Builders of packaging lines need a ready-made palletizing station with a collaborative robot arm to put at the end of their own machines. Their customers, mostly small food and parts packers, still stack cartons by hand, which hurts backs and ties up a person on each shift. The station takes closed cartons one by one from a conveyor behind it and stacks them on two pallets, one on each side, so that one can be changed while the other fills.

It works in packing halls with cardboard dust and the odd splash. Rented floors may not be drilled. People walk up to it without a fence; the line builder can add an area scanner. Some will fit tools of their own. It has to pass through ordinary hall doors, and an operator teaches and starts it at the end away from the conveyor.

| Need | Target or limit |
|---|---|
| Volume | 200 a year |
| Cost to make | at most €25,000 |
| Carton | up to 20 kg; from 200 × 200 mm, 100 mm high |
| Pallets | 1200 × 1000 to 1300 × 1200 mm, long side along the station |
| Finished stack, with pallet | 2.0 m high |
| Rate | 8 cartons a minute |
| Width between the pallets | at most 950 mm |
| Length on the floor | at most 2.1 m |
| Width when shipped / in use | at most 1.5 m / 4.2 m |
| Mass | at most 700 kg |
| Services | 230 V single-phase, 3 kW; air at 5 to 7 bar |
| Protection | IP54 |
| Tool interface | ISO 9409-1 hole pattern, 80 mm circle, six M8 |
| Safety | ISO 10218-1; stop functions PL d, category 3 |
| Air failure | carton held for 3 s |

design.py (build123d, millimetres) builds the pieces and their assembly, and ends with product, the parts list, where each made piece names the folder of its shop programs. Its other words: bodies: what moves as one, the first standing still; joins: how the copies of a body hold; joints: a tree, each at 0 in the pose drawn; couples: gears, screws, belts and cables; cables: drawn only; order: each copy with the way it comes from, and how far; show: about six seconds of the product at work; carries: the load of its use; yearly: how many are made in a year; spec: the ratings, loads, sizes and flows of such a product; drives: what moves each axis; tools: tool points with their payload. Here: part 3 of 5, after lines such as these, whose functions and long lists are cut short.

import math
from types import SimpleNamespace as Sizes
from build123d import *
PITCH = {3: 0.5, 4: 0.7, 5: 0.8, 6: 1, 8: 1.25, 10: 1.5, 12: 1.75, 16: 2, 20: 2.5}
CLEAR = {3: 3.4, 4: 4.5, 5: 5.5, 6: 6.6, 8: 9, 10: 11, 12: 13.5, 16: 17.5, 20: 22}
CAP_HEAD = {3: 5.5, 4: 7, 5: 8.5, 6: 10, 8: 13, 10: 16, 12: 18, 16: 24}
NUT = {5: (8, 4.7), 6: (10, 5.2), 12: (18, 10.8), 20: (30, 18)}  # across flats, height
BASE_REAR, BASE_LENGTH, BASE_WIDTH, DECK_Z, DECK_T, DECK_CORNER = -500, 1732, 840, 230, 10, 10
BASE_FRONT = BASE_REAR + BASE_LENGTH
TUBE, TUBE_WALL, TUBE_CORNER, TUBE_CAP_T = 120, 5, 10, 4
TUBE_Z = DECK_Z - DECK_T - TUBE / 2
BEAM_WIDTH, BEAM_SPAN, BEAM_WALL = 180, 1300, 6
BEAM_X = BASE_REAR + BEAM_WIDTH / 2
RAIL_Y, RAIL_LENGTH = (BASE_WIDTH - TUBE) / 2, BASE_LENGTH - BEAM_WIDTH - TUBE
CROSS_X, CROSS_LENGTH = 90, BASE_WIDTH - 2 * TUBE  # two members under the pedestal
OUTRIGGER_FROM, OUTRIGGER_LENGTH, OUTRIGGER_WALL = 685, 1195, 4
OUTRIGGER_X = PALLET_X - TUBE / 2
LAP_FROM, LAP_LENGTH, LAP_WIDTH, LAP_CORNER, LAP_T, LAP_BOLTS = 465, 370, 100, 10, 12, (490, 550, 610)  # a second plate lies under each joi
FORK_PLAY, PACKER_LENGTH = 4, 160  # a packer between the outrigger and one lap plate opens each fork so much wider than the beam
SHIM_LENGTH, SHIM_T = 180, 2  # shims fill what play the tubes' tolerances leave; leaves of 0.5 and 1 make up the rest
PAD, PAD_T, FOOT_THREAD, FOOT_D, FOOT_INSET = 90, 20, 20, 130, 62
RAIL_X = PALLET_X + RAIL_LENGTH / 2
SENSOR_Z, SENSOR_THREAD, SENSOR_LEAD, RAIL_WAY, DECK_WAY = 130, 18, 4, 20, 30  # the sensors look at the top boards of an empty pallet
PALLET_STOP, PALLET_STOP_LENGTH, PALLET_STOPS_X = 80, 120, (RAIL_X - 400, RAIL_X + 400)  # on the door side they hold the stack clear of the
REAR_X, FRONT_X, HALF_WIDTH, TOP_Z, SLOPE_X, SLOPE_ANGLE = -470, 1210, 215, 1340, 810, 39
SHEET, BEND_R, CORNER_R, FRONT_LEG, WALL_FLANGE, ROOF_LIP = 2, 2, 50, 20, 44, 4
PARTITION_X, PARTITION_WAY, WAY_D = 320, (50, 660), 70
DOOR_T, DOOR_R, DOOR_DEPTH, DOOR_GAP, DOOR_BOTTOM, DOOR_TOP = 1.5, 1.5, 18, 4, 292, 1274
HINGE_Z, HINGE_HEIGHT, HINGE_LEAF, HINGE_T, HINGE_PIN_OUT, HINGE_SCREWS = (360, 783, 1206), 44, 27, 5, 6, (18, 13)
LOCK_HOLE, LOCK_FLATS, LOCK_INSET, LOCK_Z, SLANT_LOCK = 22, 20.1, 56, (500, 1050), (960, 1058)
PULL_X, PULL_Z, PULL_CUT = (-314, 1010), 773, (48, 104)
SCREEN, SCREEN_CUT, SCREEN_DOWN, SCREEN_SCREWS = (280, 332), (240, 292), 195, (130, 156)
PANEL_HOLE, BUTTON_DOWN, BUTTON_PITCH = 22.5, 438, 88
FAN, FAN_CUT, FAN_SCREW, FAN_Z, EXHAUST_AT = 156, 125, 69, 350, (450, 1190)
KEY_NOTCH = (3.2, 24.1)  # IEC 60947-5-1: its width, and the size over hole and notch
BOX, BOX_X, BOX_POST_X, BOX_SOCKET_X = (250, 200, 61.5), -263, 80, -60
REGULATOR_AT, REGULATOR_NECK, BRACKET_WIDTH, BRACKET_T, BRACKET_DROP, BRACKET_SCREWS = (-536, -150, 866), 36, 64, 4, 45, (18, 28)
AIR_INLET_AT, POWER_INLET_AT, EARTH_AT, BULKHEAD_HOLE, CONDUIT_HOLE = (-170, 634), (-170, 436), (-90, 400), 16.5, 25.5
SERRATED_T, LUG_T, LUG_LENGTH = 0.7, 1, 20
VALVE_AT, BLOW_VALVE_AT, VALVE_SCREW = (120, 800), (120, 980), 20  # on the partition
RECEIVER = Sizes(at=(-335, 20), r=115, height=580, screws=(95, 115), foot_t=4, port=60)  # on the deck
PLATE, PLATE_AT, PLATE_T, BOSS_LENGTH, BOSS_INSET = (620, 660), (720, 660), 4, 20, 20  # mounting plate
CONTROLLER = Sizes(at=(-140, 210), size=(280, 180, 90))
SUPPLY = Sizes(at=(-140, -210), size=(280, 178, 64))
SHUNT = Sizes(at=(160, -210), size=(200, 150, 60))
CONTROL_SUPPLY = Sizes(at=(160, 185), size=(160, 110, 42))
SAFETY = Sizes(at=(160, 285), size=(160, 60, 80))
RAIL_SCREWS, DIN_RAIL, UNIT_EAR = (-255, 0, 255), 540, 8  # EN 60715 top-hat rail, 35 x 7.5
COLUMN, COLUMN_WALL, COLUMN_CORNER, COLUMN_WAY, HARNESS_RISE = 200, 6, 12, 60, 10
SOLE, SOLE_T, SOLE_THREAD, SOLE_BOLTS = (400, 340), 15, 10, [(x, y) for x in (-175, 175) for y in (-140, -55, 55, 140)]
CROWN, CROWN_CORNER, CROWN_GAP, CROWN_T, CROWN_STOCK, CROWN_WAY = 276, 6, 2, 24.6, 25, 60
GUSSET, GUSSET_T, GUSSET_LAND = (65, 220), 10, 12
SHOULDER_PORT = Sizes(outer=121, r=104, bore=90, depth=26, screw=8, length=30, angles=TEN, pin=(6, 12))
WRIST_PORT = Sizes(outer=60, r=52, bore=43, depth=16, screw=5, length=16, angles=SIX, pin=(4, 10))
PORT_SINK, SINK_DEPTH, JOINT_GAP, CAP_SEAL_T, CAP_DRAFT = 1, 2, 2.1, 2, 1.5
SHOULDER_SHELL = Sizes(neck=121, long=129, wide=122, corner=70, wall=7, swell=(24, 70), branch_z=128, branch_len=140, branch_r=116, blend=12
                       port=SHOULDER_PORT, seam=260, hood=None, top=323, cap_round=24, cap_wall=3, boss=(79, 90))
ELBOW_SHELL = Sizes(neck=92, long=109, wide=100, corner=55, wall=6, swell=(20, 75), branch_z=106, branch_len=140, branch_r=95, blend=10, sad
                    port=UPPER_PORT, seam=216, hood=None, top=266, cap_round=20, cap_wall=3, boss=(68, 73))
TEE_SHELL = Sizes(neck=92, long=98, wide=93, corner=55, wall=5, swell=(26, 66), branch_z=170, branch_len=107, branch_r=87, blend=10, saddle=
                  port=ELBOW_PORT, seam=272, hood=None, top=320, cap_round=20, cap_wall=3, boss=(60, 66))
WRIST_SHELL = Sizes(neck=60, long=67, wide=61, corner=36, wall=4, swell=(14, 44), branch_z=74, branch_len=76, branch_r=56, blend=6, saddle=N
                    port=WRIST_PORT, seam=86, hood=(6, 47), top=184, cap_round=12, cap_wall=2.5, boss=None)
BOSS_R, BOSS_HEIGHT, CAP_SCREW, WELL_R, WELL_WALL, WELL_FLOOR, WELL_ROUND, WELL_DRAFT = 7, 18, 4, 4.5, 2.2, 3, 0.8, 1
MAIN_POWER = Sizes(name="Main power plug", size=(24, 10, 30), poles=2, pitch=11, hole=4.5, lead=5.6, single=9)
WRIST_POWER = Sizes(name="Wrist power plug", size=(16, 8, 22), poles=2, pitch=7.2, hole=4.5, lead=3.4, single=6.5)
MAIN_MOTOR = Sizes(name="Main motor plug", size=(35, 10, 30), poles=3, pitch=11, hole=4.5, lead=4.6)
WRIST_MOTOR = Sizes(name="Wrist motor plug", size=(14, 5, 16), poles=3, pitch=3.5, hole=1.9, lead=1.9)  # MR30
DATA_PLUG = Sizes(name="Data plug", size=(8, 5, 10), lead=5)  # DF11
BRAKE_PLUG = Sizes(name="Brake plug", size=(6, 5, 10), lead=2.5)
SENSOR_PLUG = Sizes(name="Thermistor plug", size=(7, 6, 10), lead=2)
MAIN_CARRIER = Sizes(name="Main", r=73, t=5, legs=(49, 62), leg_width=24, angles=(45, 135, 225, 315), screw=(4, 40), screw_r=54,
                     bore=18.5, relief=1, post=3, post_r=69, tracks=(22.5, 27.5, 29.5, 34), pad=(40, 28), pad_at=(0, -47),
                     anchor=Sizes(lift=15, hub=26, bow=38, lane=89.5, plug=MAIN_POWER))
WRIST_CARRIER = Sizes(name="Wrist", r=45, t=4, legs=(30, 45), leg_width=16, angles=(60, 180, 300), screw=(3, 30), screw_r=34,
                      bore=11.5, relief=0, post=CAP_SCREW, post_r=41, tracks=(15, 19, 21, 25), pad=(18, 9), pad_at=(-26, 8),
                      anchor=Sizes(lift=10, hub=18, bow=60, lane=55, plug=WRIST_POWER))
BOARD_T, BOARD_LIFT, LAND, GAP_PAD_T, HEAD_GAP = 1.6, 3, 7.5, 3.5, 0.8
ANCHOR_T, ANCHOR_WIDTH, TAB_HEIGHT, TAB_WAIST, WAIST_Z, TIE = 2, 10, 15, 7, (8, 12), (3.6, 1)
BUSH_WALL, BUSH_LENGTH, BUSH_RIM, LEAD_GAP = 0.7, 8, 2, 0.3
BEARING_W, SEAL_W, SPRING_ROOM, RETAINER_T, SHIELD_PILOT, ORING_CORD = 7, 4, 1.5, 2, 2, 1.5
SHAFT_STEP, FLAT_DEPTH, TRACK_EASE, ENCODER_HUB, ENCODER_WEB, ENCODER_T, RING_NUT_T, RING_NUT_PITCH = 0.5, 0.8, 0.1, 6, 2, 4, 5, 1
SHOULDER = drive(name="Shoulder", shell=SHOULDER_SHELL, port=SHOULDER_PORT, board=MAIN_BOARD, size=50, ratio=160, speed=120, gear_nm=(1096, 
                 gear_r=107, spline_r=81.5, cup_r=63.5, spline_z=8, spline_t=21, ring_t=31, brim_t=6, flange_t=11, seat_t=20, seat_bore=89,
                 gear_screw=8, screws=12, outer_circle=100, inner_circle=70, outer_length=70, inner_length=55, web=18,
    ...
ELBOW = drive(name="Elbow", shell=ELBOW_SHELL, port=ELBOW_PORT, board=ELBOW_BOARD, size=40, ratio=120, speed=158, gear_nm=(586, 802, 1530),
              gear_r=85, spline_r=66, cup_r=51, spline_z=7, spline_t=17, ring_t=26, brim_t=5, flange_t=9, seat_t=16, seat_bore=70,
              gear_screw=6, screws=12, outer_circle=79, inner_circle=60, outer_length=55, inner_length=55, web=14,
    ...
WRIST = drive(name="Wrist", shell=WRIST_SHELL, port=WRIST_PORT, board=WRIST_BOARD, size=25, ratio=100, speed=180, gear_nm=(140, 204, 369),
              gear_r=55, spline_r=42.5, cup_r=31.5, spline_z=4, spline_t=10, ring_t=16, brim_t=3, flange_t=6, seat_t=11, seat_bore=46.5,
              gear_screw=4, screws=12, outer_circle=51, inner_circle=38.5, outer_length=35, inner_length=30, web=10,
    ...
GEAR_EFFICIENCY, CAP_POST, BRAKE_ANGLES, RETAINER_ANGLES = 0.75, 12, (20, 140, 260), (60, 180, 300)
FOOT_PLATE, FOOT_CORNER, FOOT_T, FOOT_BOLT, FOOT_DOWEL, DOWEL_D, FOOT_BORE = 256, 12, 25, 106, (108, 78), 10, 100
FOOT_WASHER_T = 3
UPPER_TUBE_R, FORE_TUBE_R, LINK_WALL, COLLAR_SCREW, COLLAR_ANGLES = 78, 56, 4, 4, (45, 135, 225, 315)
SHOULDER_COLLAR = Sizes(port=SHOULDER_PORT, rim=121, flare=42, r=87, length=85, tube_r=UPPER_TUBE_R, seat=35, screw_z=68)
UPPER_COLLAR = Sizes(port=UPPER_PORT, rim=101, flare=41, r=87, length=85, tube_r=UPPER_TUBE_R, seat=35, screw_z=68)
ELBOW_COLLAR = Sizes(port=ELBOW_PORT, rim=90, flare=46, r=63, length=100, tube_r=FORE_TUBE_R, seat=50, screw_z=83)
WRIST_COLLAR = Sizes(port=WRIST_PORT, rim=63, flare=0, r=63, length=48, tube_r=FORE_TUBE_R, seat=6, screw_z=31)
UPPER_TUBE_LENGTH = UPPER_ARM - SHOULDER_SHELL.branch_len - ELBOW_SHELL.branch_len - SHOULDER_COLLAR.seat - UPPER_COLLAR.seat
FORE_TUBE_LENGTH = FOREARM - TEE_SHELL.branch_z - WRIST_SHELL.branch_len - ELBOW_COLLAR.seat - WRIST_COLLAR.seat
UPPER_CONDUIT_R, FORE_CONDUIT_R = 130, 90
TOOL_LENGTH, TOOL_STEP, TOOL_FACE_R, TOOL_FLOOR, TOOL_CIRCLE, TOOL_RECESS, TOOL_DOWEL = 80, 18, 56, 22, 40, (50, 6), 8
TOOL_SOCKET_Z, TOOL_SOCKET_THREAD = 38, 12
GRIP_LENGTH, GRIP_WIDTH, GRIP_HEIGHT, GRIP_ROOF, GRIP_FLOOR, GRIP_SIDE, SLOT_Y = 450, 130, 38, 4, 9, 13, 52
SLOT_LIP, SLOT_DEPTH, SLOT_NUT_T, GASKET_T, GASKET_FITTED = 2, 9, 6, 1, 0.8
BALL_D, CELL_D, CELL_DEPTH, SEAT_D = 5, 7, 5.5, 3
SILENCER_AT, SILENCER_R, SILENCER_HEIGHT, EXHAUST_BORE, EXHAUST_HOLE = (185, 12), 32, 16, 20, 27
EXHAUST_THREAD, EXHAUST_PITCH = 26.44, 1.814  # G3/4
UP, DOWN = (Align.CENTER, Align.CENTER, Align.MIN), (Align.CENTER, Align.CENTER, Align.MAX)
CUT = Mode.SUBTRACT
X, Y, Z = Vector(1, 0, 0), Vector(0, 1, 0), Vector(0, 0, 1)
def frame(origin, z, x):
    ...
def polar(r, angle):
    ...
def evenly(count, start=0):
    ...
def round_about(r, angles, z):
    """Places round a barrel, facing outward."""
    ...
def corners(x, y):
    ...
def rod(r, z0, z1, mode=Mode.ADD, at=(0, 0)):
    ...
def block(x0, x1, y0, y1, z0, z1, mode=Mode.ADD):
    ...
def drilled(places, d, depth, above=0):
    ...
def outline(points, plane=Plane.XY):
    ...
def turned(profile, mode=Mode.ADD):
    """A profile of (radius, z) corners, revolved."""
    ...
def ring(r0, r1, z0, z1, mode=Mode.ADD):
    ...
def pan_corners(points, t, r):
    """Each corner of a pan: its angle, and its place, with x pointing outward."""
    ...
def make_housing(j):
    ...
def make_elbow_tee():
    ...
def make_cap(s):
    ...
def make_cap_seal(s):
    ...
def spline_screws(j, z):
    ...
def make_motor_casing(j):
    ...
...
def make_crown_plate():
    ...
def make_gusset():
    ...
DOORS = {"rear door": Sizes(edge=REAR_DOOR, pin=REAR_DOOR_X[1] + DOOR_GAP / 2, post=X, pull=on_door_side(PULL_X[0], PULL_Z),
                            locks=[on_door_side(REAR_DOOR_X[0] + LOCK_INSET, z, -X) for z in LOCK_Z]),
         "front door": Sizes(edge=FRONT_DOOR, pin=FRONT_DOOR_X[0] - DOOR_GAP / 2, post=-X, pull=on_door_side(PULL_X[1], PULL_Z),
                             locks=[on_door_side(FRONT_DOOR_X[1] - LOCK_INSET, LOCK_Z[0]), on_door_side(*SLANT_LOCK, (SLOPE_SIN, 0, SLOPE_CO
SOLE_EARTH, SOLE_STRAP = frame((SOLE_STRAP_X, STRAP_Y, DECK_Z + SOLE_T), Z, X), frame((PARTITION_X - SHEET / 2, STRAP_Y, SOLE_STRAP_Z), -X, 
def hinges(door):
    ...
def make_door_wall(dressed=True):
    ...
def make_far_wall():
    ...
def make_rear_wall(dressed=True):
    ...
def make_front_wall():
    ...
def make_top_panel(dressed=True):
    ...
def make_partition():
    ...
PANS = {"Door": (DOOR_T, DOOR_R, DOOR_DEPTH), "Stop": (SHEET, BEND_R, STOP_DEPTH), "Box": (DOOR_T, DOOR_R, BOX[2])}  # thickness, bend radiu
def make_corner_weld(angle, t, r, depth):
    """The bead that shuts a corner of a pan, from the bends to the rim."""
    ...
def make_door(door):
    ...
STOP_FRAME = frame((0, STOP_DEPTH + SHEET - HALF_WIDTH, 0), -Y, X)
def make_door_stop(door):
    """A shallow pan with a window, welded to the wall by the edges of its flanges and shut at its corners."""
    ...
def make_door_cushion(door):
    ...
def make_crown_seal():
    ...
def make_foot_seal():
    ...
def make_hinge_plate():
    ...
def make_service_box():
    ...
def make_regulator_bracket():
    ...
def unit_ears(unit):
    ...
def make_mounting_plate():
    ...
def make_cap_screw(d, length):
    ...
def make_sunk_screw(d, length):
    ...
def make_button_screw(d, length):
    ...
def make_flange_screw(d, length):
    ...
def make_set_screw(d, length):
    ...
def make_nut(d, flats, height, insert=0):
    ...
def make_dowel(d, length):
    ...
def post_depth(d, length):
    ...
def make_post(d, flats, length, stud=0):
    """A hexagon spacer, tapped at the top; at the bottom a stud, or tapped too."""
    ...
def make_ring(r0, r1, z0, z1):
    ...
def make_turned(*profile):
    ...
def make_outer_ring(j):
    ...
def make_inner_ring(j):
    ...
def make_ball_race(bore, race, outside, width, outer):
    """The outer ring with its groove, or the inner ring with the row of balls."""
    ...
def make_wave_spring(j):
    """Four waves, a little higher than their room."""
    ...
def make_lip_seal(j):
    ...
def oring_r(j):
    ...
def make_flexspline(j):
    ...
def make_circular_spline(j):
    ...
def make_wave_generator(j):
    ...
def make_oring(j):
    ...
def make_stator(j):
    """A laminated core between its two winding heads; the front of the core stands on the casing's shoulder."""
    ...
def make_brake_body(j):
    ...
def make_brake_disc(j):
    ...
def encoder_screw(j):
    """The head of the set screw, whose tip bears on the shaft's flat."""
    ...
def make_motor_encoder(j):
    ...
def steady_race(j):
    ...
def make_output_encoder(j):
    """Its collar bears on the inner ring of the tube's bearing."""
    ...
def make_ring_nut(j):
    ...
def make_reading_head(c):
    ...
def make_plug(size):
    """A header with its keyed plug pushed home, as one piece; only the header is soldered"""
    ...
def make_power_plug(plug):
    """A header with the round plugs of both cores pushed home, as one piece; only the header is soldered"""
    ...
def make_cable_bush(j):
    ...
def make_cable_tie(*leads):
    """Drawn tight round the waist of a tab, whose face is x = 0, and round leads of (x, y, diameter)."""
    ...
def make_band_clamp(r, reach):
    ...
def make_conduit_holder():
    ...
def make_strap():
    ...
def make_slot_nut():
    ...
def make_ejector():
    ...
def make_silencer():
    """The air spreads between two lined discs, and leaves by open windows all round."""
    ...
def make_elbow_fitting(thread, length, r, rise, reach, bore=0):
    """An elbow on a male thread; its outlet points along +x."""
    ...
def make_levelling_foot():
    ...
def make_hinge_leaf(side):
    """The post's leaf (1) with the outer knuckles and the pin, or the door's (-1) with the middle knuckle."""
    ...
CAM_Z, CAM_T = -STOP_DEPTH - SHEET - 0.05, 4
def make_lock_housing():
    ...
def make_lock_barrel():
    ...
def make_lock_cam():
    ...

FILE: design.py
def make_door_pull():
    x, y = PULL_CUT[0] / 2 - 0.2, PULL_CUT[1] / 2 - 0.2
    with BuildPart() as part:
        plate(PULL_CUT[0] + 6, PULL_CUT[1] + 6, 2, 1)
        extrude(outline([(*p, 1) for p in corners(x, y)]), 16, dir=-Z)
        for side in (-1, 1):  # barbs
            extrude(outline([(side * x, -DOOR_T), (side * (x + 0.7), -DOOR_T), (side * x, -8)], Plane.XZ), 15, both=True)
        block(1.2 - x, x - 1.2, 1.2 - y, y - 1.2, -14.5, 1, CUT)
    return part.part


def make_louvre(fan):
    mouth = FAN_CUT / 2 - 1
    with BuildPart() as part:
        plate(FAN, FAN, 4, 10)
        block(-mouth, mouth, -mouth, mouth, -12, 0)
        block(2 - mouth, mouth - 2, 2 - mouth, mouth - 2, -12, 10, CUT)
        for y in range(-54, 55, 18):
            extrude(outline([(y - 7, 10), (y - 4, 10), (y + 7, 0), (y + 4, 0)], Plane.YZ), mouth, both=True)
            extrude(outline([(y - 4, 10), (y + 1.5, 5), (y + 11, 10)], Plane.YZ), FAN / 2, both=True, mode=CUT)  # the slats' steps run on across the frame
        if fan:
            block(-mouth, mouth, -mouth, mouth, -50, -12)
            ring(24, mouth - 4, -51, -11, CUT)
            for angle in evenly(3):
                with Locations(Rot(0, 0, angle) * Pos(0, 0, -48)):
                    Box(2 * mouth - 2, 5, 4)
        drilled([frame((x, y, 0), -Z, X) for x, y in corners(FAN_SCREW, FAN_SCREW)], 4, 8)
    return part.part


def make_screen():
    with BuildPart() as part:
        plate(*SCREEN, 4, 8)
        with BuildSketch():
            RectangleRounded(SCREEN_CUT[0] - 2, SCREEN_CUT[1] - 2, 3)
        extrude(amount=-45)
        for bezel, z in ((18, 7), (28, 5)):
            block(bezel - SCREEN[0] / 2, SCREEN[0] / 2 - bezel, bezel - SCREEN[1] / 2, SCREEN[1] / 2 - bezel, z, 8, CUT)
        drilled([frame((x, y, 0), -Z, X) for x, y in corners(*SCREEN_SCREWS)], 4, 7)
    return part.part


def make_block(x, y, z0, z1):
    with BuildPart() as part:
        block(-x / 2, x / 2, -y / 2, y / 2, z0, z1)
    return part.part


def make_panel_device(*head):
    """A head on a threaded neck, with its terminals on the tail."""
    with BuildPart() as part:
        turned([(0, -34), (9, -34), (9, -18), (LOCK_HOLE / 2, -18), (LOCK_HOLE / 2, 0), *head])
    return part.part


def make_lamp():
    """A dome on a round foot."""
    with BuildPart() as part:
        add(make_panel_device((37, 0), (37, 20, 1), (0, 20)))
        with BuildSketch(Plane.XZ):
            with Locations((0, 20)):
                Ellipse(35, 20)
                Rectangle(35, 20, align=Align.MIN, mode=Mode.INTERSECT)
        revolve(axis=Axis.Z)
    return part.part


def make_isolator_knob():
    with BuildPart() as part:
        turned([(0, 12), (LOCK_HOLE / 2, 12), (LOCK_HOLE / 2, 0), (30, 0), (30, 8, 2), (25, 8), (25, 26, 3), (0, 26)])
        block(-7, 7, -24, 24, 26, 46)
    return part.part


def make_isolator_switch():
    """The lug on its neck lies in the wall's notch."""
    lug = KEY_NOTCH[0] / 2 - 0.1
    with BuildPart() as part:
        block(-30, 30, -30, 30, -72, -SHEET)
        rod(LOCK_HOLE / 2, -SHEET, 10)
        block(-lug, lug, 0, KEY_NOTCH[1] - PANEL_HOLE / 2 - 0.2, -SHEET, -0.2)
    return part.part


def make_service_socket():
    with BuildPart() as part:
        rod(LOCK_HOLE / 2, -24, 0)
        plate(44, 36, 4, 5)
        block(-12, 12, -6, 6, 1, 5, CUT)
    return part.part


def make_regulator():
    with BuildPart() as part:
        turned([(0, -58), (28, -58), (28, -68), (35, -68, 2), (35, -48, 2), (28, -48), (28, -BRACKET_T, 3), (REGULATOR_NECK / 2, -BRACKET_T), (REGULATOR_NECK / 2, 14), (17, 14), (17, 43, 3), (0, 43)])
        with Locations(frame((0, 0, -24), -X, Y)):  # gauge
            Cylinder(7, 48, align=UP)
        with Locations(frame((-48, 0, -24), -X, Y)):
            Cylinder(26, 32, align=UP)
        with Locations(frame((0, 0, -34), Y, X)):  # G1/4 ports, with the supply's coupler and the outlet's elbow
            Cylinder(10, 92)
        with Locations(frame((0, -38, -34), -X, Y)):
            Cylinder(8, 26, align=UP)
    return part.part


def make_regulator_bowl():
    with BuildPart() as part:
        turned([(0, -167), (8, -167, 2), (8, -156), (32, -156, 8), (32, -68), (28, -68), (28, -59), (0, -59)])
        with Locations(*round_about(32, evenly(6), -102), *round_about(32, evenly(6), -132)):  # sight slots in the guard
            Box(20, 6, 4, mode=CUT)
    return part.part


def make_valve():
    with BuildPart() as part:
        block(-18, 18, -45, 45, 0, 36)
        block(-14, 14, 45, 85, 3, 33)
        drilled([frame((0, side * VALVE_SCREW, 0), -Z, X) for side in (-1, 1)], 4, 10)
    return part.part


RECEIVER_PORTS = [Pos(*polar(RECEIVER.port / 2, angle), RECEIVER.height) * Rot(0, 0, angle) for angle in (270, 0, 90, 180)]  # inlet, ejector, pressure switch, blow-off


def make_receiver():
    r, top, (x, y) = RECEIVER.r, RECEIVER.height, RECEIVER.screws
    with BuildPart() as part:
        rod(r, 30, top - 15)
        fillet(part.edges().filter_by(GeomType.CIRCLE), r / 2)
        rod(RECEIVER.port - 12, top - 15, top)
        rod(r / 2, 0, 30)
        plate(2 * x + 24, 2 * y + 24, 12, RECEIVER.foot_t)
        drilled([Pos(*p, RECEIVER.foot_t) for p in corners(x, y)], CLEAR[6], RECEIVER.foot_t)
        drilled(RECEIVER_PORTS, 16, 14)
    return part.part


def make_ring_lug():
    with BuildPart() as part:
        rod(6, 0, LUG_T)
        block(0, LUG_LENGTH, -2.5, 2.5, 0, LUG_T)
        with Locations(frame((LUG_LENGTH, 0, 3), X, Y)):
            Cylinder(2.8, 9, align=DOWN)
        rod(3.2, 0, LUG_T, CUT)
    return part.part


def make_grommet(hole, wall, *ways):
    """With a way of (x, y, diameter) for each lead."""
    r = hole / 2
    with BuildPart() as part:
        turned([(0, -wall - 2), (r + 1, -wall - 2), (r + 1, -wall), (r, -wall), (r, 0), (r + 3, 0), (r + 3, 2), (0, 2)])
        for x, y, d in ways:
            rod(d / 2, -wall - 2, 2, CUT, (x, y))
    return part.part


def make_plate_unit(unit):
    x, y, z = unit.size[0] / 2, unit.size[1] / 2, unit.size[2]
    with BuildPart() as part:
        block(-x, x, -y, y, 0, z)
        block(-x - 2 * UNIT_EAR, x + 2 * UNIT_EAR, -y, y, 0, 2)
        drilled([Pos(*p, 2) for p in unit_ears(unit)], CLEAR[4], 2)
        with GridLocations(12, 1, int(x / 8), 1):  # vents
            with Locations((0, 0, z)):
                Box(5, y, 4, mode=CUT)
    return part.part


def make_din_rail():
    half = [(13.5, 0), (13.5, 6.5), (17.5, 6.5), (17.5, 7.5), (12.5, 7.5), (12.5, 1)]
    with BuildPart() as part:
        extrude(outline(half + [(-y, z) for y, z in half[::-1]], Plane.YZ), DIN_RAIL / 2, both=True)
        drilled([Pos(x, 0, 1) for x in RAIL_SCREWS], CLEAR[4], 1)
    return part.part


def make_rail_unit(width, height, depth):
    h = height / 2
    half = [(17.55, 7.5), (17.55, 6.45), (16.9, 6.45), (17.55, 4), (19, 4), (19, 7.5), (h, 7.5), (h, depth - 12), (22, depth - 12), (22, depth)]
    with BuildPart() as part:
        extrude(outline(half + [(-y, z) for y, z in half[::-1]], Plane.YZ), width / 2, both=True)
    return part.part


# ================================================================ list of pieces

PIECES, SHAPES, PLACES, BODIES = {}, {}, {}, {"base": []}
ORDER, JOINS, JOINTS, COUPLES, DRIVES, CABLES = [], [], [], [], [], []
STEEL, SHEET_STEEL, ALUMINIUM, CAST = "mild steel S235", "steel DC01", "aluminium 6061-T6", "aluminium A356"
GREY, DARK, SILVER, BLACK, BRIGHT = "#b6b9be paint", "#4c4d50 paint", "#d4d5d6 paint", "#1b1b1d paint", "aluminium"


def made(name, material, finish, make, *sizes, threads=(), **more):
    PIECES[name] = {"folder": name.lower().replace(" ", "_"), "material": material, "finish": finish, **more}
    SHAPES[name] = make, sizes
    if threads:
        PIECES[name]["threads"] = list(threads)


def bought(name, what, finish, grams, make, *sizes, threads=(), **more):
    PIECES[name] = {"bought": what, **({"finish": finish} if finish else {}), **({"grams": grams} if grams else {}), **more}
    SHAPES[name] = make, sizes
    if threads:
        PIECES[name]["threads"] = list(threads)


def thread(d, length, at=Location(), male=False, pitch=None, start=0):
    """A thread that runs down from a place."""
    return {"male": male, "d": d, "pitch": pitch or PITCH[d], "from": list((at * Pos(0, 0, -start)).position), "to": list((at * Pos(0, 0, -length)).position)}


def screw(kind, d, length):
    """The name of a standard screw: Cap, Countersunk, Button or Flange."""
    if kind == "Flange":
        bought(name := f"Flange screw M{d}x{length}", f"flanged button head screw ISO 7380-2, M{d} x {length}", "zinc steel", 3, make_flange_screw, d, length,
               threads=[thread(d, length, male=True)])
        return name
    standard, make = {"Cap": ("ISO4762", make_cap_screw), "Countersunk": ("ISO10642", make_sunk_screw), "Button": ("ISO7380", make_button_screw)}[kind]
    bought(name := f"{kind} screw M{d}x{length}", f"{standard} M{d}x{length}", "zinc steel", None, make, d, length)
    return name


def nut(d):
    bought(name := f"Nut M{d}", f"ISO4032 M{d}", None, None, make_nut, d, *NUT[d])
    return name


def nylon_nut(d):
    bought(name := f"Nylon-insert nut M{d}", f"ISO7040 M{d}", None, None, make_nut, d, *NUT[d], 0.3 * d)
    return name


def lock_nut(d):
    bought(name := f"Lock nut M{d}", f"panel lock nut M{d} x 1.5", "nickel", d // 3, make_nut, d, d + 5, 4, threads=[thread(d, 4, Pos(0, 0, 4), pitch=1.5)], material="brass")
    return name


def neck(d, length):
    return [thread(d, length, male=True, pitch=1.5)]


made("Rear beam", STEEL, DARK, make_rear_beam)
made("Beam sleeve", STEEL, DARK, make_beam_sleeve)
made("Front beam", STEEL, DARK, make_front_beam)
made("Side rail", STEEL, DARK, make_side_rail, threads=[thread(SENSOR_THREAD, TUBE_WALL, SENSOR_HOLE, pitch=1)])
made("Cross member", STEEL, DARK, make_cross_member)
made("Pallet stop", STEEL, DARK, make_pallet_stop)
made("Beam cap", STEEL, DARK, make_tube_cap, BEAM_WIDTH)
made("Tube cap", STEEL, DARK, make_tube_cap, TUBE)
made("Foot pad", STEEL, DARK, make_foot_pad)

made("Deck", STEEL, DARK, make_deck)
made("Outrigger", STEEL, DARK, make_outrigger)
made("Lap plate", STEEL, DARK, make_lap_plate)
made("Lap packer", STEEL, DARK, make_lap_packer)
made("Lap shim", STEEL, "zinc steel", make_lap_shim)
made("Column", STEEL, DARK, make_column)
made("Sole plate", STEEL, DARK, make_sole_plate)
made("Crown plate", STEEL, DARK, make_crown_plate)
made("Gusset", STEEL, DARK, make_gusset)
made("Door wall", SHEET_STEEL, GREY, make_door_wall)
made("Far wall", SHEET_STEEL, GREY, make_far_wall)
made("Rear wall", SHEET_STEEL, GREY, make_rear_wall)
made("Front wall", SHEET_STEEL, GREY, make_front_wall)
made("Top panel", SHEET_STEEL, GREY, make_top_panel)
made("Partition", SHEET_STEEL, GREY, make_partition)
made("Rear door", SHEET_STEEL, GREY, make_door, DOORS["rear door"])
made("Front door", SHEET_STEEL, GREY, make_door, DOORS["front door"])
for name, door in DOORS.items():
    made(f"{name.capitalize()} stop", SHEET_STEEL, GREY, make_door_stop, door)
    bought(f"{name.capitalize()} stop cushion", "self-adhesive EPDM sponge strip 10 x 5, cut to length", "black rubber", 25, make_door_cushion, door, material="foam")
bought("Crown seal", "bead of silicone sealant", "#3a3a3c rubber", 5, make_crown_seal, material="silicone")
bought("Foot seal", "bead of polyurethane sealant", "#b6b9be rubber", 130, make_foot_seal, material="rubber")
made("Hinge plate", STEEL, GREY, make_hinge_plate)
made("Service box", SHEET_STEEL, "#2c2d2f paint", make_service_box)
made("Regulator bracket", STEEL, "zinc steel", make_regulator_bracket)
made("Mounting plate", STEEL, "zinc steel", make_mounting_plate)

made("Arm foot", CAST, SILVER, make_arm_foot)
made("Elbow tee", CAST, SILVER, make_elbow_tee)
for name, shell in (("Shoulder", SHOULDER_SHELL), ("Elbow", ELBOW_SHELL), ("Tee", TEE_SHELL), ("Wrist", WRIST_SHELL)):
    made(f"{name} cap", "ABS", "#242426 plastic", make_cap, shell)
    bought(f"{name} cap seal", f"self-adhesive EPDM sponge strip 3 x 3, squeezed to {CAP_SEAL_T}, cut to length", "black rubber", 2, make_cap_seal, shell, material="foam")
for name, collar in (("Shoulder", SHOULDER_COLLAR), ("Upper", UPPER_COLLAR), ("Elbow", ELBOW_COLLAR), ("Wrist", WRIST_COLLAR)):
    made(f"{name} collar", ALUMINIUM, BLACK, make_collar, collar)
made("Upper arm tube", ALUMINIUM, "#333436 paint", make_link_tube, SHOULDER_COLLAR, UPPER_COLLAR, UPPER_TUBE_LENGTH)
made("Forearm tube", ALUMINIUM, "#333436 paint", make_link_tube, ELBOW_COLLAR, WRIST_COLLAR, FORE_TUBE_LENGTH)
made("Tool flange", ALUMINIUM, BRIGHT, make_tool_flange, threads=[thread(TOOL_SOCKET_THREAD, 8, TOOL_SOCKET, pitch=1)])
made("Stem disc", ALUMINIUM, BRIGHT, make_stem_disc)
made("Stem", ALUMINIUM, BRIGHT, make_stem)
made("Gripper mount", ALUMINIUM, BRIGHT, make_gripper_mount)
made("Gripper body", "aluminium 6063-T6", BRIGHT, make_gripper_body)
made("Gripper end", ALUMINIUM, BRIGHT, make_gripper_end)
made("Gripper gasket", "rubber NBR", "black rubber", make_gripper_gasket)
made("Valve gasket", "rubber NBR", "black rubber", make_valve_gasket)
made("Valve plate", "aluminium 5052-H32", BRIGHT, make_valve_plate)
made("Foam pad", "foam", "#4a4744 rubber", make_foam_pad)

for j in (SHOULDER, ELBOW, WRIST):
    n, g = j.name, j.grams
    gear = (f"strain wave reducer, high-torque hat type with sealed crossed roller bearing, size {j.size}, ratio {j.ratio}, "
            f"{j.gear_nm[0]} N m mean, {j.gear_nm[1]} N m peak, {j.gear_nm[2]} N m momentary")
    motor = (f"frameless motor {2 * j.stator_r:g} x {j.stator_t} with thermistor, 48 V {j.watts} W, {j.motor_nm[0]} N m rated at {j.amps[0]} A, "
             f"{j.motor_nm[1]} N m peak at {j.amps[1]} A, to {j.speed * (j.ratio + 1) / 6:.0f} rpm")
    brake = f"spring-applied disc brake 48 V 10 W, {j.brake_nm} N m, bore {2 * j.end_r:g}"
    bearing = f"ball bearing {j.bearing}-2RS, {2 * j.shaft_r:g} x {2 * j.bearing_r:g} x {BEARING_W}"
    steady = f"ball bearing {j.steady}-2RS, {2 * j.steady_r:g} x {2 * j.board.carrier.bore:g} x {j.steady_w}"
    tracks, tube_thread = j.board.carrier.tracks, {"d": round(2 * j.steady_r), "pitch": RING_NUT_PITCH}
    made(f"{n} housing", CAST, SILVER, make_housing, j)
    made(f"{n} motor casing", ALUMINIUM, BRIGHT, make_motor_casing, j)
    made(f"{n} end shield", ALUMINIUM, BRIGHT, make_end_shield, j)
    made(f"{n} rotor shaft", "alloy steel 42CrMo4", "steel", make_rotor_shaft, j)
    made(f"{n} bearing retainer", "stainless steel 304", "stainless steel", make_bearing_retainer, j)
    made(f"{n} output flange", "aluminium 7075-T6", BRIGHT, make_output_flange, j)
    made(f"{n} output tube", "stainless steel 304", "stainless steel", make_output_tube, j,
         threads=[thread(length=RING_NUT_T, at=Pos(0, 0, j.end_z), male=True, **tube_thread)])
    made(f"{n} gap ring", "PTFE", "#c9cacc plastic", make_gap_ring, j)
    made(f"{n} gap sponge", "foam", "#a9aaac rubber", make_gap_sponge, j)
    bought(f"{n} flexspline", gear, "steel", g.flexspline, make_flexspline, j)
    bought(f"{n} circular spline", gear, "steel", g.spline, make_circular_spline, j)
    bought(f"{n} wave generator", gear, "steel", g.generator, make_wave_generator, j)
    bought(f"{n} roller outer ring", gear, "steel", g.outer, make_outer_ring, j)
    bought(f"{n} roller inner ring", gear, "steel", g.inner, make_inner_ring, j,
           threads=[thread(j.gear_screw, j.ring_t - 1, at) for at in spline_screws(j, j.ring_z)])
    bought(f"{n} O-ring", f"O-ring NBR {int(2 * oring_r(j) - ORING_CORD)} x {ORING_CORD}", "black rubber", 1, make_oring, j, material="rubber NBR")
    bought(f"{n} stator", motor, "copper", g.stator, make_stator, j)
    bought(f"{n} rotor", motor, "blackened steel", g.rotor, make_ring, j.rotor_seat, j.rotor_r, j.stator_z + 4, j.stator_z + j.stator_t - 6)
    for side, share, outer in (("outer", 1, True), ("inner", 0.7, False)):
        bought(f"{n} bearing {side} ring", bearing, "steel", round(share * j.shaft_r), make_ball_race, j.shaft_r, j.race_r, j.bearing_r, BEARING_W, outer)
        bought(f"{n} tube bearing {side} ring", steady, "steel", round(share * j.steady_r * j.steady_w * (j.board.carrier.bore - j.steady_r) / 43, 1), make_ball_race,
               j.steady_r, steady_race(j), j.board.carrier.bore, j.steady_w, outer)
    bought(f"{n} shaft seal", f"lip seal NBR {2 * j.shaft_r:g} x {2 * j.seal_r} x {SEAL_W}", "black rubber", 3, make_lip_seal, j, material="rubber NBR")
    bought(f"{n} felt seal", f"self-adhesive felt strip 5 x {j.shaft_bore - j.tube_r + 0.5:g}, cut to length", "#d8d2c0 fabric", 0.3,
           make_ring, j.tube_r - 0.5, j.shaft_bore - 0.02, j.spline_z + 2, j.spline_z + 7, material="felt")
    bought(f"{n} wave spring", f"wave spring washer for a {2 * j.bearing_r:g} bore, 3 free, {SPRING_ROOM} fitted", "steel", round(j.bearing_r / 20, 1),
           make_wave_spring, j, material="spring steel", flexible=True)
    bought(f"{n} brake", brake, "blackened steel", round(0.9 * g.brake), make_brake_body, j)
    bought(f"{n} brake disc", brake, "#6b5a45 plastic", round(0.1 * g.brake), make_brake_disc, j)
    bought(f"{n} motor encoder ring", f"magnetic encoder ring on a hub, 17 bit, bore {2 * j.end_r:g}, track R{tracks[2]} to R{tracks[3]}", "#505058 plastic",
           round(2 * j.shaft_r), make_motor_encoder, j, threads=[thread(3, 6, encoder_screw(j))])
    bought(f"{n} output encoder ring", f"absolute magnetic encoder ring, 20 bit, bore {2 * j.steady_r:g}, track R{tracks[0]} to R{tracks[1]}", "#505058 plastic",
           round(tracks[1]), make_output_encoder, j)
    bought(f"{n} ring nut", f"thin slotted ring nut M{2 * j.steady_r:g} x {RING_NUT_PITCH}", "blackened steel", round(0.8 * j.steady_r), make_ring_nut, j,
           threads=[thread(length=RING_NUT_T, at=Pos(0, 0, RING_NUT_T), **tube_thread)])
    bought(f"{n} cable bush", f"nylon shoulder bush for a {2 * j.tube_bore} bore, with a round mouth", "white plastic", round(j.tube_bore / 14, 1), make_cable_bush, j, material="PA6")
    made(j.board.name, "FR4", "#1d6b35 plastic", make_board, j.board)
for j in (SHOULDER, WRIST):
    c = j.board.carrier
    made(f"{c.name} carrier", ALUMINIUM, BRIGHT, make_carrier, j)
    bought(f"{c.name} gap pad", f"self-adhesive insulating thermal pad {c.pad[0]} x {c.pad[1]} x {GAP_PAD_T}, 6 W/m K", "#8fa3b8 rubber", round(c.pad[0] * c.pad[1] / 100),
           make_block, *c.pad, 0, GAP_PAD_T, material="silicone")
    bought(f"{c.name} reading head", f"two-track magnetic encoder reading head, 3.3 V, SPI, for tracks R{c.tracks[0]} to R{c.tracks[1]} and R{c.tracks[2]} to R{c.tracks[3]}",
           "black plastic", 2, make_reading_head, c)
    made(f"{c.name} cable anchor", "aluminium 5052-H32", BRIGHT, make_cable_anchor, c)
for name, d, length in (("Main anchor post", MAIN_CARRIER.post, MAIN_CARRIER.anchor.lift), ("Wrist anchor post", CAP_SCREW, WRIST_CARRIER.anchor.lift), ("Cap post", CAP_SCREW, CAP_POST)):
    bought(name, f"steel hexagon spacer M{d} x {length}, male and female", "zinc steel", 3, make_post, d, CAP_HEAD[d], length, 8,
           threads=[thread(d, 8, male=True), thread(d, post_depth(d, length), Pos(0, 0, length))])
bought("Post washer", f"spacer washer 4.3 x 9 x {ANCHOR_T}", "zinc steel", 0.8, make_ring, 2.15, 4.5, 0, ANCHOR_T)
for size, plug in (("Heavy", MAIN_POWER), ("Light", WRIST_POWER)):
    in_bore = [(plug.lead + LEAD_GAP - x, -y, lead_of(plug, pole)) for pole, (x, y) in bore_lanes(plug).items()]
    in_lane = [(max(plug.lead, DATA_PLUG.lead) / 2, y, lead_of(plug, pole)) for pole, y in branch_lanes(plug).items()]
    for name, leads in ((f"{size} bore tie", in_bore), (f"{size} branch tie", in_lane), *[("Tool lead tie", in_bore[-1:])] * (plug is WRIST_POWER)):
        bought(name, f"cable tie {TIE[0]} x 100, heat-stabilised", "black plastic", 0.3, make_cable_tie, *leads, material="PA6")
bought("Encoder set screw", "ISO4026 M3x6", None, None, make_set_screw, 3, 6)
for plug, amps, grams in ((MAIN_POWER, 80, 18), (WRIST_POWER, 30, 7)):
    bought(plug.name, f"power header, 2 poles at {plug.pitch}, {amps} A continuous, with two single-pole plugs {plug.single} across, keyed as pin and socket",
           "#e6c229 plastic", grams, make_power_plug, plug)
for plug, what, finish, grams in ((MAIN_MOTOR, "keyed power connector, 3 poles at 11, 80 A continuous", "#e6c229 plastic", 26),
                                  (WRIST_MOTOR, "keyed connector MR30, 3 poles, 15 A continuous", "#e6c229 plastic", 3),
                                  (DATA_PLUG, "keyed connector DF11, 2 x 3 poles, 2 A", "#2f9e44 plastic", 1),
                                  (BRAKE_PLUG, "keyed connector PH, 2 poles, 2 A", "white plastic", 1),
                                  (SENSOR_PLUG, "keyed connector XH, 2 poles", "white plastic", 1)):
    bought(plug.name, f"{what}, header and plug", finish, grams, make_plug, plug.size)
for d, length in (SHOULDER_PORT.pin, WRIST_PORT.pin):
    bought(f"Port pin {d}", f"ISO2338 {d}x{length}", None, None, make_dowel, d, length)

for name, r, reach in (("Upper arm", UPPER_TUBE_R, UPPER_CONDUIT_R), ("Forearm", FORE_TUBE_R, FORE_CONDUIT_R)):
    bought(f"{name} band clamp", f"worm-drive band clamp {2 * r} with conduit holder", "stainless steel", 2 * r, make_band_clamp, r, reach)
    bought(f"{name} conduit holder", f"worm-drive band clamp {2 * r} with conduit holder", "black plastic", 20, make_conduit_holder)
bought("Conduit strap", "hook-and-loop cable strap 28 wide", "black fabric", 10, make_strap, material="fabric")
bought("Conduit elbow", "conduit elbow M25 x 1.5", "black plastic", 18, make_elbow_fitting, 25, 12, 15, 20, 34, 19, threads=neck(25, 12))
bought("Tool socket", "panel socket M12, 4 poles, with field bus terminator and a gland that clamps its lead", "nickel", 14, make_turned,
       (0, -24), (5.5, -24, 1), (5.5, -17), (4.5, -17), (4.5, -12), (6, -12), (6, 0), (8, 0), (8, 3, 0.5), (4, 3), (4, 0), (0, 0),
       threads=[thread(TOOL_SOCKET_THREAD, 12, male=True, pitch=1)])
bought("Slot nut", "T-slot nut M6, slot 6", "zinc steel", 5, make_slot_nut, threads=[thread(6, SLOT_LIP + SLOT_NUT_T, start=SLOT_LIP)])
bought("Check ball", f"acetal ball {BALL_D}", "#2b62d9 plastic", 0.1, Sphere, BALL_D / 2, rattles=True, material="acetal (POM)")
bought("Ejector", "twin multi-stage vacuum ejector with face seals and non-return flaps, 200 NL/min at 5 bar, draws 550 L/min, to -550 mbar, exhaust G3/4", "black plastic", 170, make_ejector,
       threads=[thread(10, GRIP_SIDE + 12, AIR_PORT, pitch=1, start=GRIP_SIDE), thread(EXHAUST_THREAD, 14, EXHAUST_PORT, pitch=EXHAUST_PITCH, start=GRIP_ROOF),
                *[thread(4, 14, at, start=GRIP_ROOF) for at in EJECTOR_HOLES]])
bought("Silencer", f"flat through-flow silencer G3/4, bore {EXHAUST_BORE}, 1000 L/min at 0.02 bar", "black plastic", 32, make_silencer,
       threads=[thread(EXHAUST_THREAD, 12, male=True, pitch=EXHAUST_PITCH)])
bought("Blow-off elbow", "push-in elbow M8 for 6 mm hose, with sealing ring and a non-return valve that opens at 1 bar", "nickel", 12, make_elbow_fitting, 8, 10, 5, 10, 12, 4,
       threads=[thread(8, 10, male=True)])
bought("Air elbow", "push-in elbow M10 x 1 for 10 mm hose, long thread, captive sealing ring", "#2a3fa8 plastic", 18, make_elbow_fitting, 10, 22, 7, 12, 20, 6.5, threads=[thread(10, 22, male=True, pitch=1)])
bought("Vacuum switch", "vacuum switch M8 with sealing ring, 24 V, -1 to 0 bar", "nickel", 15, make_elbow_fitting, 8, 10, 5, 10, 10, threads=[thread(8, 10, male=True)])

bought("Levelling foot", "levelling foot M20 with rubber pad 130", "#5d6672 paint", 1300, make_levelling_foot, threads=[thread(FOOT_THREAD, 86, Pos(0, 0, 130), male=True)])
bought("Pallet sensor", "flush photoelectric sensor M18, 24 V, range 200", "nickel", 50, make_turned, (0, -55), (9, -55), (9, 0), (11, 0), (11, 2, 0.5), (0, 2),
       threads=[thread(SENSOR_THREAD, 55, male=True, pitch=1)])
bought("Through bolt", "ISO4762 M12x170", None, None, make_cap_screw, 12, 170)
bought("Earth stud", "ISO4762 M6x10", None, None, make_cap_screw, 6, 10)
bought("Foot washer", "ISO7089 M16", None, None, make_ring, 8.5, 15, 0, FOOT_WASHER_T)
bought("Serrated washer", "serrated lock washer DIN 6798 for M6", "zinc steel", 0.3, make_ring, 3.2, 5.5, 0, SERRATED_T)
bought("Earth lug", "crimp ring terminal M6 for 4 mm2", "copper", 2, make_ring_lug, material="copper")
bought("Foot dowel", f"ISO2338 {DOWEL_D}x30", None, None, make_dowel, DOWEL_D, 30)
bought("Tool dowel", f"ISO2338 {TOOL_DOWEL}x20", None, None, make_dowel, TOOL_DOWEL, 20)
bought("Weld boss", f"steel weld boss M6 x {BOSS_LENGTH}", GREY, 45, make_ring, 3, 10, 0, BOSS_LENGTH, threads=[thread(6, BOSS_LENGTH, Pos(0, 0, BOSS_LENGTH))], material=STEEL)
bought("Box post", f"hexagon spacer M5 x {BOX[2] - DOOR_T:g}, tapped both ends", "zinc steel", 22, make_post, 5, 8, BOX[2] - DOOR_T,
       threads=[thread(5, 15, Pos(0, 0, BOX[2] - DOOR_T)), thread(5, 15, Pos(0, 0, 15))])
bought("Post leaf", "cabinet hinge 54 x 44, opening 175 degrees", "chrome", 45, make_hinge_leaf, 1)
bought("Door leaf", "cabinet hinge 54 x 44, opening 175 degrees", "chrome", 35, make_hinge_leaf, -1)
bought("Lock housing", "quarter-turn cam lock M22 with detent", "chrome", 35, make_lock_housing, threads=neck(LOCK_HOLE, 20))
bought("Lock barrel", "quarter-turn cam lock M22 with detent", "chrome", 20, make_lock_barrel, threads=[thread(5, -CAM_Z + CAM_T - 0.2, start=-CAM_Z - 8)])
bought("Lock cam", f"cam {LOCK_INSET} for a quarter-turn lock", "zinc steel", 35, make_lock_cam)
bought("Door pull", "snap-in recessed pull 110 x 54", "#a6a9ae plastic", 18, make_door_pull, material="ABS")
bought("Filter fan", "louvred filter fan 156, 24 V 6 W, 100 m3/h, IP54", "#d9d9d9 plastic", 550, make_louvre, True,
       threads=[thread(4, 8, frame((x, y, 0), -Z, X)) for x, y in corners(FAN_SCREW, FAN_SCREW)])
bought("Exhaust filter", "louvred outlet filter 156, IP54", "#d9d9d9 plastic", 180, make_louvre, False,
       threads=[thread(4, 8, frame((x, y, 0), -Z, X)) for x, y in corners(FAN_SCREW, FAN_SCREW)])
bought("Touch screen", "touch panel 12 inch, 24 V 25 W", "#3a3a3c plastic", 2900, make_screen, threads=[thread(4, 7, frame((x, y, 0), -Z, X)) for x, y in corners(*SCREEN_SCREWS)])
bought("Screen glass", "touch panel 12 inch, 24 V 25 W", "#5c5e62 plastic", 300, make_block, SCREEN[0] - 56, SCREEN[1] - 56, 5, 6.5)
bought("Stop button", "emergency stop button 22 mm, two break contacts, 24 V 3 A", "#b01525 plastic", 60, make_panel_device,
       (15, 0), (15, 12), (20, 12), (20, 22, 1), (15, 27), (0, 29), threads=neck(LOCK_HOLE, 18))
bought("Push button", "push button 22 mm, 24 V 1 A", "stainless steel", 35, make_panel_device, (15, 0), (15, 3, 1.5), (9.5, 3), (9.5, 1), (9, 1), (9, 4, 0.5), (0, 4), threads=neck(LOCK_HOLE, 18))
bought("Pallet lamp", "dome lamp 70, amber, 24 V 2 W", "#f07a18 plastic", 70, make_lamp, threads=neck(LOCK_HOLE, 18))
bought("Isolator knob", "rotary knob for a main switch, lockable, with its ring nut", "#8e1420 plastic", 60, make_isolator_knob, threads=[thread(LOCK_HOLE, 12, Pos(0, 0, 12), pitch=1.5)])
bought("Isolator switch", "main switch, 2 poles, 230 V 25 A", "black plastic", 160, make_isolator_switch, threads=[thread(LOCK_HOLE, 10, Pos(0, 0, 10), male=True, pitch=1.5)])
bought("Guard socket", "panel socket M12, 8 poles, for two safety scanners or a light curtain, with cap", "nickel", 20, make_turned,
       (0, -20), (8, -20), (8, 0), (11, 0), (11, 3, 0.5), (8, 3), (8, 11, 1), (0, 11), threads=neck(16, 20))
bought("Service socket", "panel socket RJ45, 22 mm", "nickel", 40, make_service_socket, threads=neck(LOCK_HOLE, 24))
bought("Power inlet", "mains panel connector M25, 230 V 20 A, 3 poles", "black plastic", 60, make_turned,
       (0, -26), (12.5, -26), (12.5, 0), (19, 0), (19, 40, 3), (12, 40), (12, 25), (0, 25), threads=neck(25, 26))
bought("Air bulkhead", "push-in bulkhead M16 for 10 mm hose", "brass", 40, make_turned, (4, -22), (8, -22), (8, 0), (12, 0), (12, 8, 1), (9, 8), (9, 18, 1), (4, 18), threads=neck(16, 22))
bought("Filter regulator", "filter-regulator G1/4 with gauge, 0.5 to 8.5 bar", "black plastic", 380, make_regulator,
       threads=[thread(REGULATOR_NECK, 14, Pos(0, 0, 14), male=True, pitch=1.5), thread(56, 68, pitch=2, start=58)])
bought("Regulator bowl", "filter-regulator G1/4 with gauge, 0.5 to 8.5 bar", "#85847c plastic", 110, make_regulator_bowl, threads=[thread(56, 68, male=True, pitch=2, start=59)])
bought("Regulator nut", "panel nut M36 x 1.5", "#b3262e plastic", 8, make_ring, REGULATOR_NECK / 2, 24, 0, 11, threads=[thread(REGULATOR_NECK, 11, Pos(0, 0, 11), pitch=1.5)])
for name, what in (("Air valve", "solenoid valve 3/2, G1/4, 24 V 3 W, latching, with push-in fittings"),
                   ("Blow-off valve", "solenoid valve 3/2, G1/4, 24 V 3 W, shut by its spring, with push-in fittings")):
    bought(name, what, "aluminium", 260, make_valve, threads=[thread(4, 10, frame((0, side * VALVE_SCREW, 0), -Z, X)) for side in (-1, 1)])
bought("Air receiver", "air receiver 20 L, 11 bar, upright, with safety valve and drain", "#2a4f9e paint", 7500, make_receiver,
       threads=[thread(16, 14, at, pitch=1.5) for at in RECEIVER_PORTS])
for name, what, finish, bore in (("Non-return valve", "push-in elbow M16 x 1.5 with non-return valve, for 10 mm hose", "brass", 8),
                                 ("Receiver elbow", "push-in elbow M16 x 1.5 for 10 mm hose", "brass", 8),
                                 ("Pressure switch", "pressure switch M16 x 1.5, 24 V, opens under 4 bar", "nickel", 0)):
    bought(name, what, finish, 45, make_elbow_fitting, 16, 10, 10, 16, 26, bore, threads=neck(16, 10))
# The grommets in the outer skin close round each lead. The column's is slit, and clamps the arm's three leads at the foot of their twisting length.
HARNESS_WAYS = [(HARNESS_RISE, -2 * y, lead_of(MAIN_POWER, pole)) for pole, y in branch_lanes(MAIN_POWER).items()]
for name, kind, hole, wall, ways in (("Partition", "grommet", WAY_D, SHEET, [(0, 0, WAY_D - 6)]), ("Box", "grommet", CONDUIT_HOLE, SHEET, [(0, 0, 5)]),
                                     ("Column", "three-way strain relief grommet", COLUMN_WAY, COLUMN_WALL, HARNESS_WAYS),
                                     ("Deck", "two-way sealing grommet", DECK_WAY, DECK_T, [(0, side * SENSOR_LEAD, SENSOR_LEAD) for side in (-1, 1)]),
                                     ("Rail", "grommet", RAIL_WAY, TUBE_WALL, [(0, 0, SENSOR_LEAD)])):
    bought(f"{name} grommet", f"rubber {kind} {int(hole)} for a wall of {wall}", "black rubber", round(hole / 8 * len(ways)), make_grommet, hole, wall, *ways, material="rubber EPDM")
PLATE_UNITS = {"Controller": (CONTROLLER, "fanless industrial PC with CAN FD master, 24 V 60 W, write-protected system disc, saves its state on a power cut", "#30343a paint", 3500),
               "Joint supply": (SUPPLY, "power supply 230 V to 48 V, 3000 W, current-limiting at 62 A, with soft start, remote on, fan, and a contact that opens "
                                        "when the mains fail or under 42 V", "aluminium", 4000),
               "Brake shunt": (SHUNT, "shunt regulator 55 V with resistor, 4 kW peak, 500 W mean", "aluminium", 2200),
               "Control supply": (CONTROL_SUPPLY, "power supply 230 V to 48 V, 320 W, with fused input and outputs", "aluminium", 900),
               "Safety controller": (SAFETY, "two-channel safety controller 24 V 8 W, PL d category 3, with safe CAN FD telegrams and two tested outputs", "#e6c229 paint", 700)}
for name, (u, what, finish, grams) in PLATE_UNITS.items():
    bought(name, what, finish, grams, make_plate_unit, u)
bought("DIN rail", "top-hat rail 35 x 7.5", "zinc steel", 180, make_din_rail)
RAIL_UNITS = {"Mains terminals": ([-235], (50, 60, 60), "terminal block L N PE, 230 V 32 A", "#9a9da1 plastic", 90),
              "Breaker": ([-188], (36, 86, 76), "circuit breaker C16, 2 poles, 230 V", "white plastic", 230),
              "Logic supply": ([-135], (60, 110, 110), "DC converter 48 V to 24 V, 10 A, 240 W", "aluminium", 900),
              "Joint fuse": ([-86], (27, 90, 76), "electronic fuse 48 V 60 A, latching off in 20 ms, with current output and signal contact", "white plastic", 150),
              "Contactor": ([-40, 20], (54, 90, 95), "DC contactor 48 V 80 A with mirror contact, coil 24 V", "#3d4146 plastic", 650),
              "Bus terminals": ([68], (34, 70, 76), "distribution block, 2 poles, 100 A", "#9a9da1 plastic", 140),
              "Safety relay": ([124], (68, 100, 110), "configurable two-channel safety relay 24 V, PL e, with timed force-guided contacts for 48 V 4 A", "#e6c229 plastic", 450),
              "IO module": ([210], (90, 90, 70), "field bus module, 16 inputs and 8 outputs, 24 V", "#9a9da1 plastic", 250)}
for name, (_, size, what, finish, grams) in RAIL_UNITS.items():
    bought(name, what, finish, grams, make_rail_unit, *size)


# ================================================================ places and order of assembly


def way_of(at, way):
    return [round(v, 6) for v in Vector(way).transform(Matrix(at.wrapped.Transformation()), is_direction=True)]


def put(piece, places, travel=0, way=Z, body="base", **more):
    """Places copies. They come from `way` in their own frame; copies that come the same way share a step."""
    steps = {}
    for at in places if isinstance(places, list) else [places]:
        PLACES.setdefault(piece, []).append(at)
        BODIES.setdefault(body, []).append(copy(piece))
        heading = way_of(at, way)
        steps.setdefault(tuple(heading), {"put": [], **({"from": heading, "travel": travel} if travel else {}), **more})["put"].append(copy(piece))
    return list(steps.values())


def copy(piece, back=0):
    """The name of a piece's latest copy."""
    return f"{piece}-{len(PLACES[piece]) - back}"


def screws(kind, d, length, places, body="base"):
    return put(screw(kind, d, length), places, length + 4, body=body)


def unit(*parts):
    """The parts of one bought unit, in one step."""
    return [{**parts[0][0], "put": [name for steps in parts for name in steps[0]["put"]]}]


def group(name, steps, at=Location(), way=Z, travel=0):
    """Builds a group aside, and gives the step that puts it in."""
    ORDER.append({"group": name, "steps": steps})
    return [{"put": [f"@{name}"], **({"from": way_of(at, way), "travel": travel} if travel else {})}]


def join(kind, first, *others):
    JOINS.extend([copy(first) if first in PLACES else first, copy(other) if other in PLACES else other, kind] for other in others)


def each(piece, count):
    return [copy(piece, back) for back in range(count)]


def behind(at, t):
    """On the other face of a sheet, looking away from it."""
    return at * frame((0, 0, -t), -Z, X)


def reached_in(steps, aside=()):
    """Pieces inside the cabinet are brought through the nearest door opening, one by one."""
    single = []
    for step, name in [(step, name) for step in steps for name in step["put"]]:
        piece, number = name.rsplit("-", 1)
        moves = [Vector(step["from"]) * step["travel"], *aside]
        free = sum(moves, PLACES[piece][int(number) - 1].position)
        gate = Vector(-250 if free.X < 0 else 200 if free.X < PARTITION_X else 700, -HALF_WIDTH + 70, PULL_Z)
        single.append({"put": [name], "path": [[round(v, 2) for v in move] for move in (*moves, gate - free, -300 * Y)]})
    return single


def panel_device(piece, places, d=LOCK_HOLE):
    return put(piece, places, 45) + reached_in(put(lock_nut(d), [behind(at, SHEET) for at in places], 40))


def from_inside(kind, d, length, places):
    return reached_in(put(screw(kind, d, length), [behind(at, SHEET) for at in places], 70))


def across(x, y=0, side=1):
    """A base tube that lies along y."""
    return frame((x, y, TUBE_Z), Z, side * Y)


def foot_pad(x, y, tube):
    steps = put("Foot pad", Pos(x, y, TUBE_Z - TUBE / 2 - PAD_T), 30, -Z)
    join("weld", "Foot pad", tube)
    return steps


def levelling_foot(x, y):
    lock = put("Levelling foot", Pos(x, y, 0)) + put(nut(FOOT_THREAD), Pos(x, y, TUBE_Z - TUBE / 2 - PAD_T - NUT[FOOT_THREAD][1]), 70)
    return group(f"foot {len(PLACES['Levelling foot'])}", lock, way=-Z, travel=60)

def tube_cap(piece, x, y, side, tube):
    steps = put(piece, frame((x, y, TUBE_Z), side * Y, X), 20)
    join("weld", piece, tube)
    return steps


def build_base():
    """MIG-welded throughout, and coated as one."""
    front = BASE_FRONT - TUBE / 2
    feet = [(x, side * FOOT_Y, tube) for x, tube in ((BEAM_X, "Rear beam"), (front, "Front beam")) for side in (-1, 1)]
    rails = [frame((RAIL_X, side * RAIL_Y, TUBE_Z), Z, side * X) for side in (-1, 1)]
    steps = put("Rear beam", across(BEAM_X)) + put("Beam sleeve", [across(BEAM_X) * at for at in beam_bolts()], TUBE + 5)
    join("weld", "Rear beam", *each("Beam sleeve", len(beam_bolts())))
    for at in rails:
        steps += put("Side rail", at, 130)
        join("weld", "Side rail", "Rear beam")
    steps += put("Pallet stop", [Pos(x, -(BASE_WIDTH + PALLET_STOP) / 2, TUBE_Z - (TUBE - PALLET_STOP) / 2) for x in PALLET_STOPS_X], 30, -Y)
    join("weld", "Side rail-1", *each("Pallet stop", len(PALLET_STOPS_X)))
    for side in (-1, 1):
        steps += put("Cross member", across(side * CROSS_X), 130)
        join("weld", "Cross member", *each("Side rail", 2))
    steps += put("Front beam", across(front), 130)
    join("weld", "Front beam", *each("Side rail", 2))
    for side in (-1, 1):
        steps += tube_cap("Beam cap", BEAM_X, side * REAR_BEAM_LENGTH / 2, side, "Rear beam")
        steps += tube_cap("Tube cap", front, side * FRONT_BEAM_LENGTH / 2, side, "Front beam")
    for foot in feet:
        steps += foot_pad(*foot)
    steps += put("Deck", Pos(DECK_X, 0, DECK_Z - DECK_T), 30)
    join("weld", "Deck", "Rear beam", "Front beam", *each("Side rail", 2), *each("Cross member", 2))
    for x, y, _ in feet:
        steps += levelling_foot(x, y)
    steps += put("Pallet sensor", [at * SENSOR_HOLE for at in rails], 60) + put("Rail grommet", [at * LEAD_HOLE for at in rails], 12)
    return group("base frame", steps + put("Deck grommet", Pos(RAIL_X, 0, DECK_Z), 16))


def build_outrigger(side):
    """Its two lap plates make a fork, which is pushed loosely over the end of the rear beam, shimmed, and bolted tight."""
    middle = OUTRIGGER_FROM + OUTRIGGER_LENGTH / 2
    foot, top, bottom = (OUTRIGGER_X, side * (middle + OUTRIGGER_FOOT)), TUBE_Z + TUBE / 2, TUBE_Z - TUBE / 2

    def lying(start, length, z, way):
        return frame((OUTRIGGER_X, side * (start + length / 2), z), way * Z, side * Y)

    steps = put("Outrigger", across(OUTRIGGER_X, side * middle, side)) + put("Lap packer", lying(OUTRIGGER_FROM, PACKER_LENGTH, bottom, -1), 20)
    join("weld", "Lap packer", "Outrigger")
    for z, way, under in ((top, 1, "Outrigger"), (bottom - FORK_PLAY, -1, "Lap packer")):
        steps += put("Lap plate", lying(LAP_FROM, LAP_LENGTH, z, way), 20)
        join("weld", "Lap plate", under)
    steps += tube_cap("Tube cap", OUTRIGGER_X, side * (OUTRIGGER_FROM + OUTRIGGER_LENGTH), side, "Outrigger")
    steps += foot_pad(*foot, "Outrigger") + levelling_foot(*foot)
    steps = group(f"outrigger {len(PLACES['Outrigger'])}", steps, way=side * Y, travel=200)
    for down in range(0, FORK_PLAY, SHIM_T):
        steps += put("Lap shim", lying(LAP_FROM, SHIM_LENGTH, bottom - down, -1), BEAM_WIDTH, -Y)
    return (steps + put("Through bolt", [Pos(OUTRIGGER_X, side * y, top + LAP_T) for y in LAP_BOLTS], 175)
            + put(nylon_nut(12), [frame((OUTRIGGER_X, side * y, bottom - FORK_PLAY - LAP_T), -Z, X) for y in LAP_BOLTS], 30))


def earth_boss(at, sheet, body="base"):
    steps = put("Weld boss", at, 30, body=body)
    join("weld", "Weld boss", sheet)
    return steps


def lug_seat(boss):
    return boss * Pos(0, 0, BOSS_LENGTH + SERRATED_T)


def earth_lug(boss, body="base"):
    """The end of an earth strap, on the bare face of its own boss."""
    return (put("Serrated washer", boss * Pos(0, 0, BOSS_LENGTH), 15, body=body) + put("Earth lug", lug_seat(boss), 15, body=body)
            + screws("Flange", 6, 10, [lug_seat(boss) * Pos(0, 0, LUG_T)], body))


def build_pedestal():
    upright = frame((0, 0, COLUMN_Z), X, Z)
    steps = put("Sole plate", Pos(0, 0, DECK_Z)) + earth_boss(SOLE_EARTH, "Sole plate") + put("Column", upright, 30, X)
    join("weld", "Column", "Sole plate")
    for angle in evenly(4):
        steps += put("Gusset", Rot(0, 0, angle) * frame((COLUMN / 2, GUSSET_T / 2, DECK_Z + SOLE_T), -Y, X), 80, X)
        join("weld", "Gusset", "Column", "Sole plate")
    steps += put("Crown plate", Pos(0, 0, TOP_Z - CROWN_T), 30)
    join("weld", "Crown plate", "Column")
    steps += put("Foot dowel", [Pos(x, y, TOP_Z - 15) for x, y in FOOT_DOWELS], 20)
    join("press", "Crown plate", *each("Foot dowel", 2))
    steps = group("pedestal", steps, travel=40) + screws("Cap", SOLE_THREAD, SOLE_T + DECK_T, [Pos(x, y, DECK_Z + SOLE_T) for x, y in SOLE_BOLTS])
    return steps + put("Column grommet", upright * COLUMN_HOLE, 12) + earth_lug(SOLE_EARTH)


RECEIVER_AT = Pos(*RECEIVER.at, DECK_Z)


def build_receiver():
    steps = put("Air receiver", RECEIVER_AT)
    for name, port in zip(("Non-return valve", "Receiver elbow", "Pressure switch", "Receiver elbow"), RECEIVER_PORTS):
        steps += put(name, RECEIVER_AT * port, 15)
    return group("receiver", steps, travel=30) + screws("Flange", 6, 12, [Pos(x, y, DECK_Z + RECEIVER.foot_t) for x, y in RECEIVER_SCREWS])


def hinge_plates(door, side, sheet, t, body):
    steps = put("Hinge plate", [behind(at * Pos(side * HINGE_SCREWS[0], 0), t) for at in hinges(door)], 10, body=body)
    join("weld", sheet, *each("Hinge plate", len(HINGE_Z)))
    return steps


def corner_welds(kind, piece, at, edge, body="base"):
    """The corners of a pan are TIG-welded from outside, and ground flush before it is coated."""
    steps = []
    for angle, corner in pan_corners(edge, *PANS[kind][:2]):
        bought(name := f"{kind} corner weld {round(angle)}", "TIG filler rod ER70S-6, 1.6", PIECES[piece]["finish"], None, make_corner_weld, angle, *PANS[kind], material=STEEL)
        steps += put(name, at * corner, 10, X, body)
        join("weld", name, piece)
    return steps


def build_seals():
    steps = put("Crown seal", Pos(0, 0, TOP_Z - SHEET), in_place="poured")
    join("glue", "Crown seal", "Top panel", "Crown plate")
    steps += put("Foot seal", Pos(0, 0, DECK_Z), in_place="poured")
    join("glue", "Foot seal", "Deck", "Door wall", "Far wall", "Rear wall", "Front wall")
    for stop in (f"{name.capitalize()} stop" for name in DOORS):
        steps += put(f"{stop} cushion", STOP_FRAME, 30)
        join("glue", f"{stop} cushion", stop)
    return steps
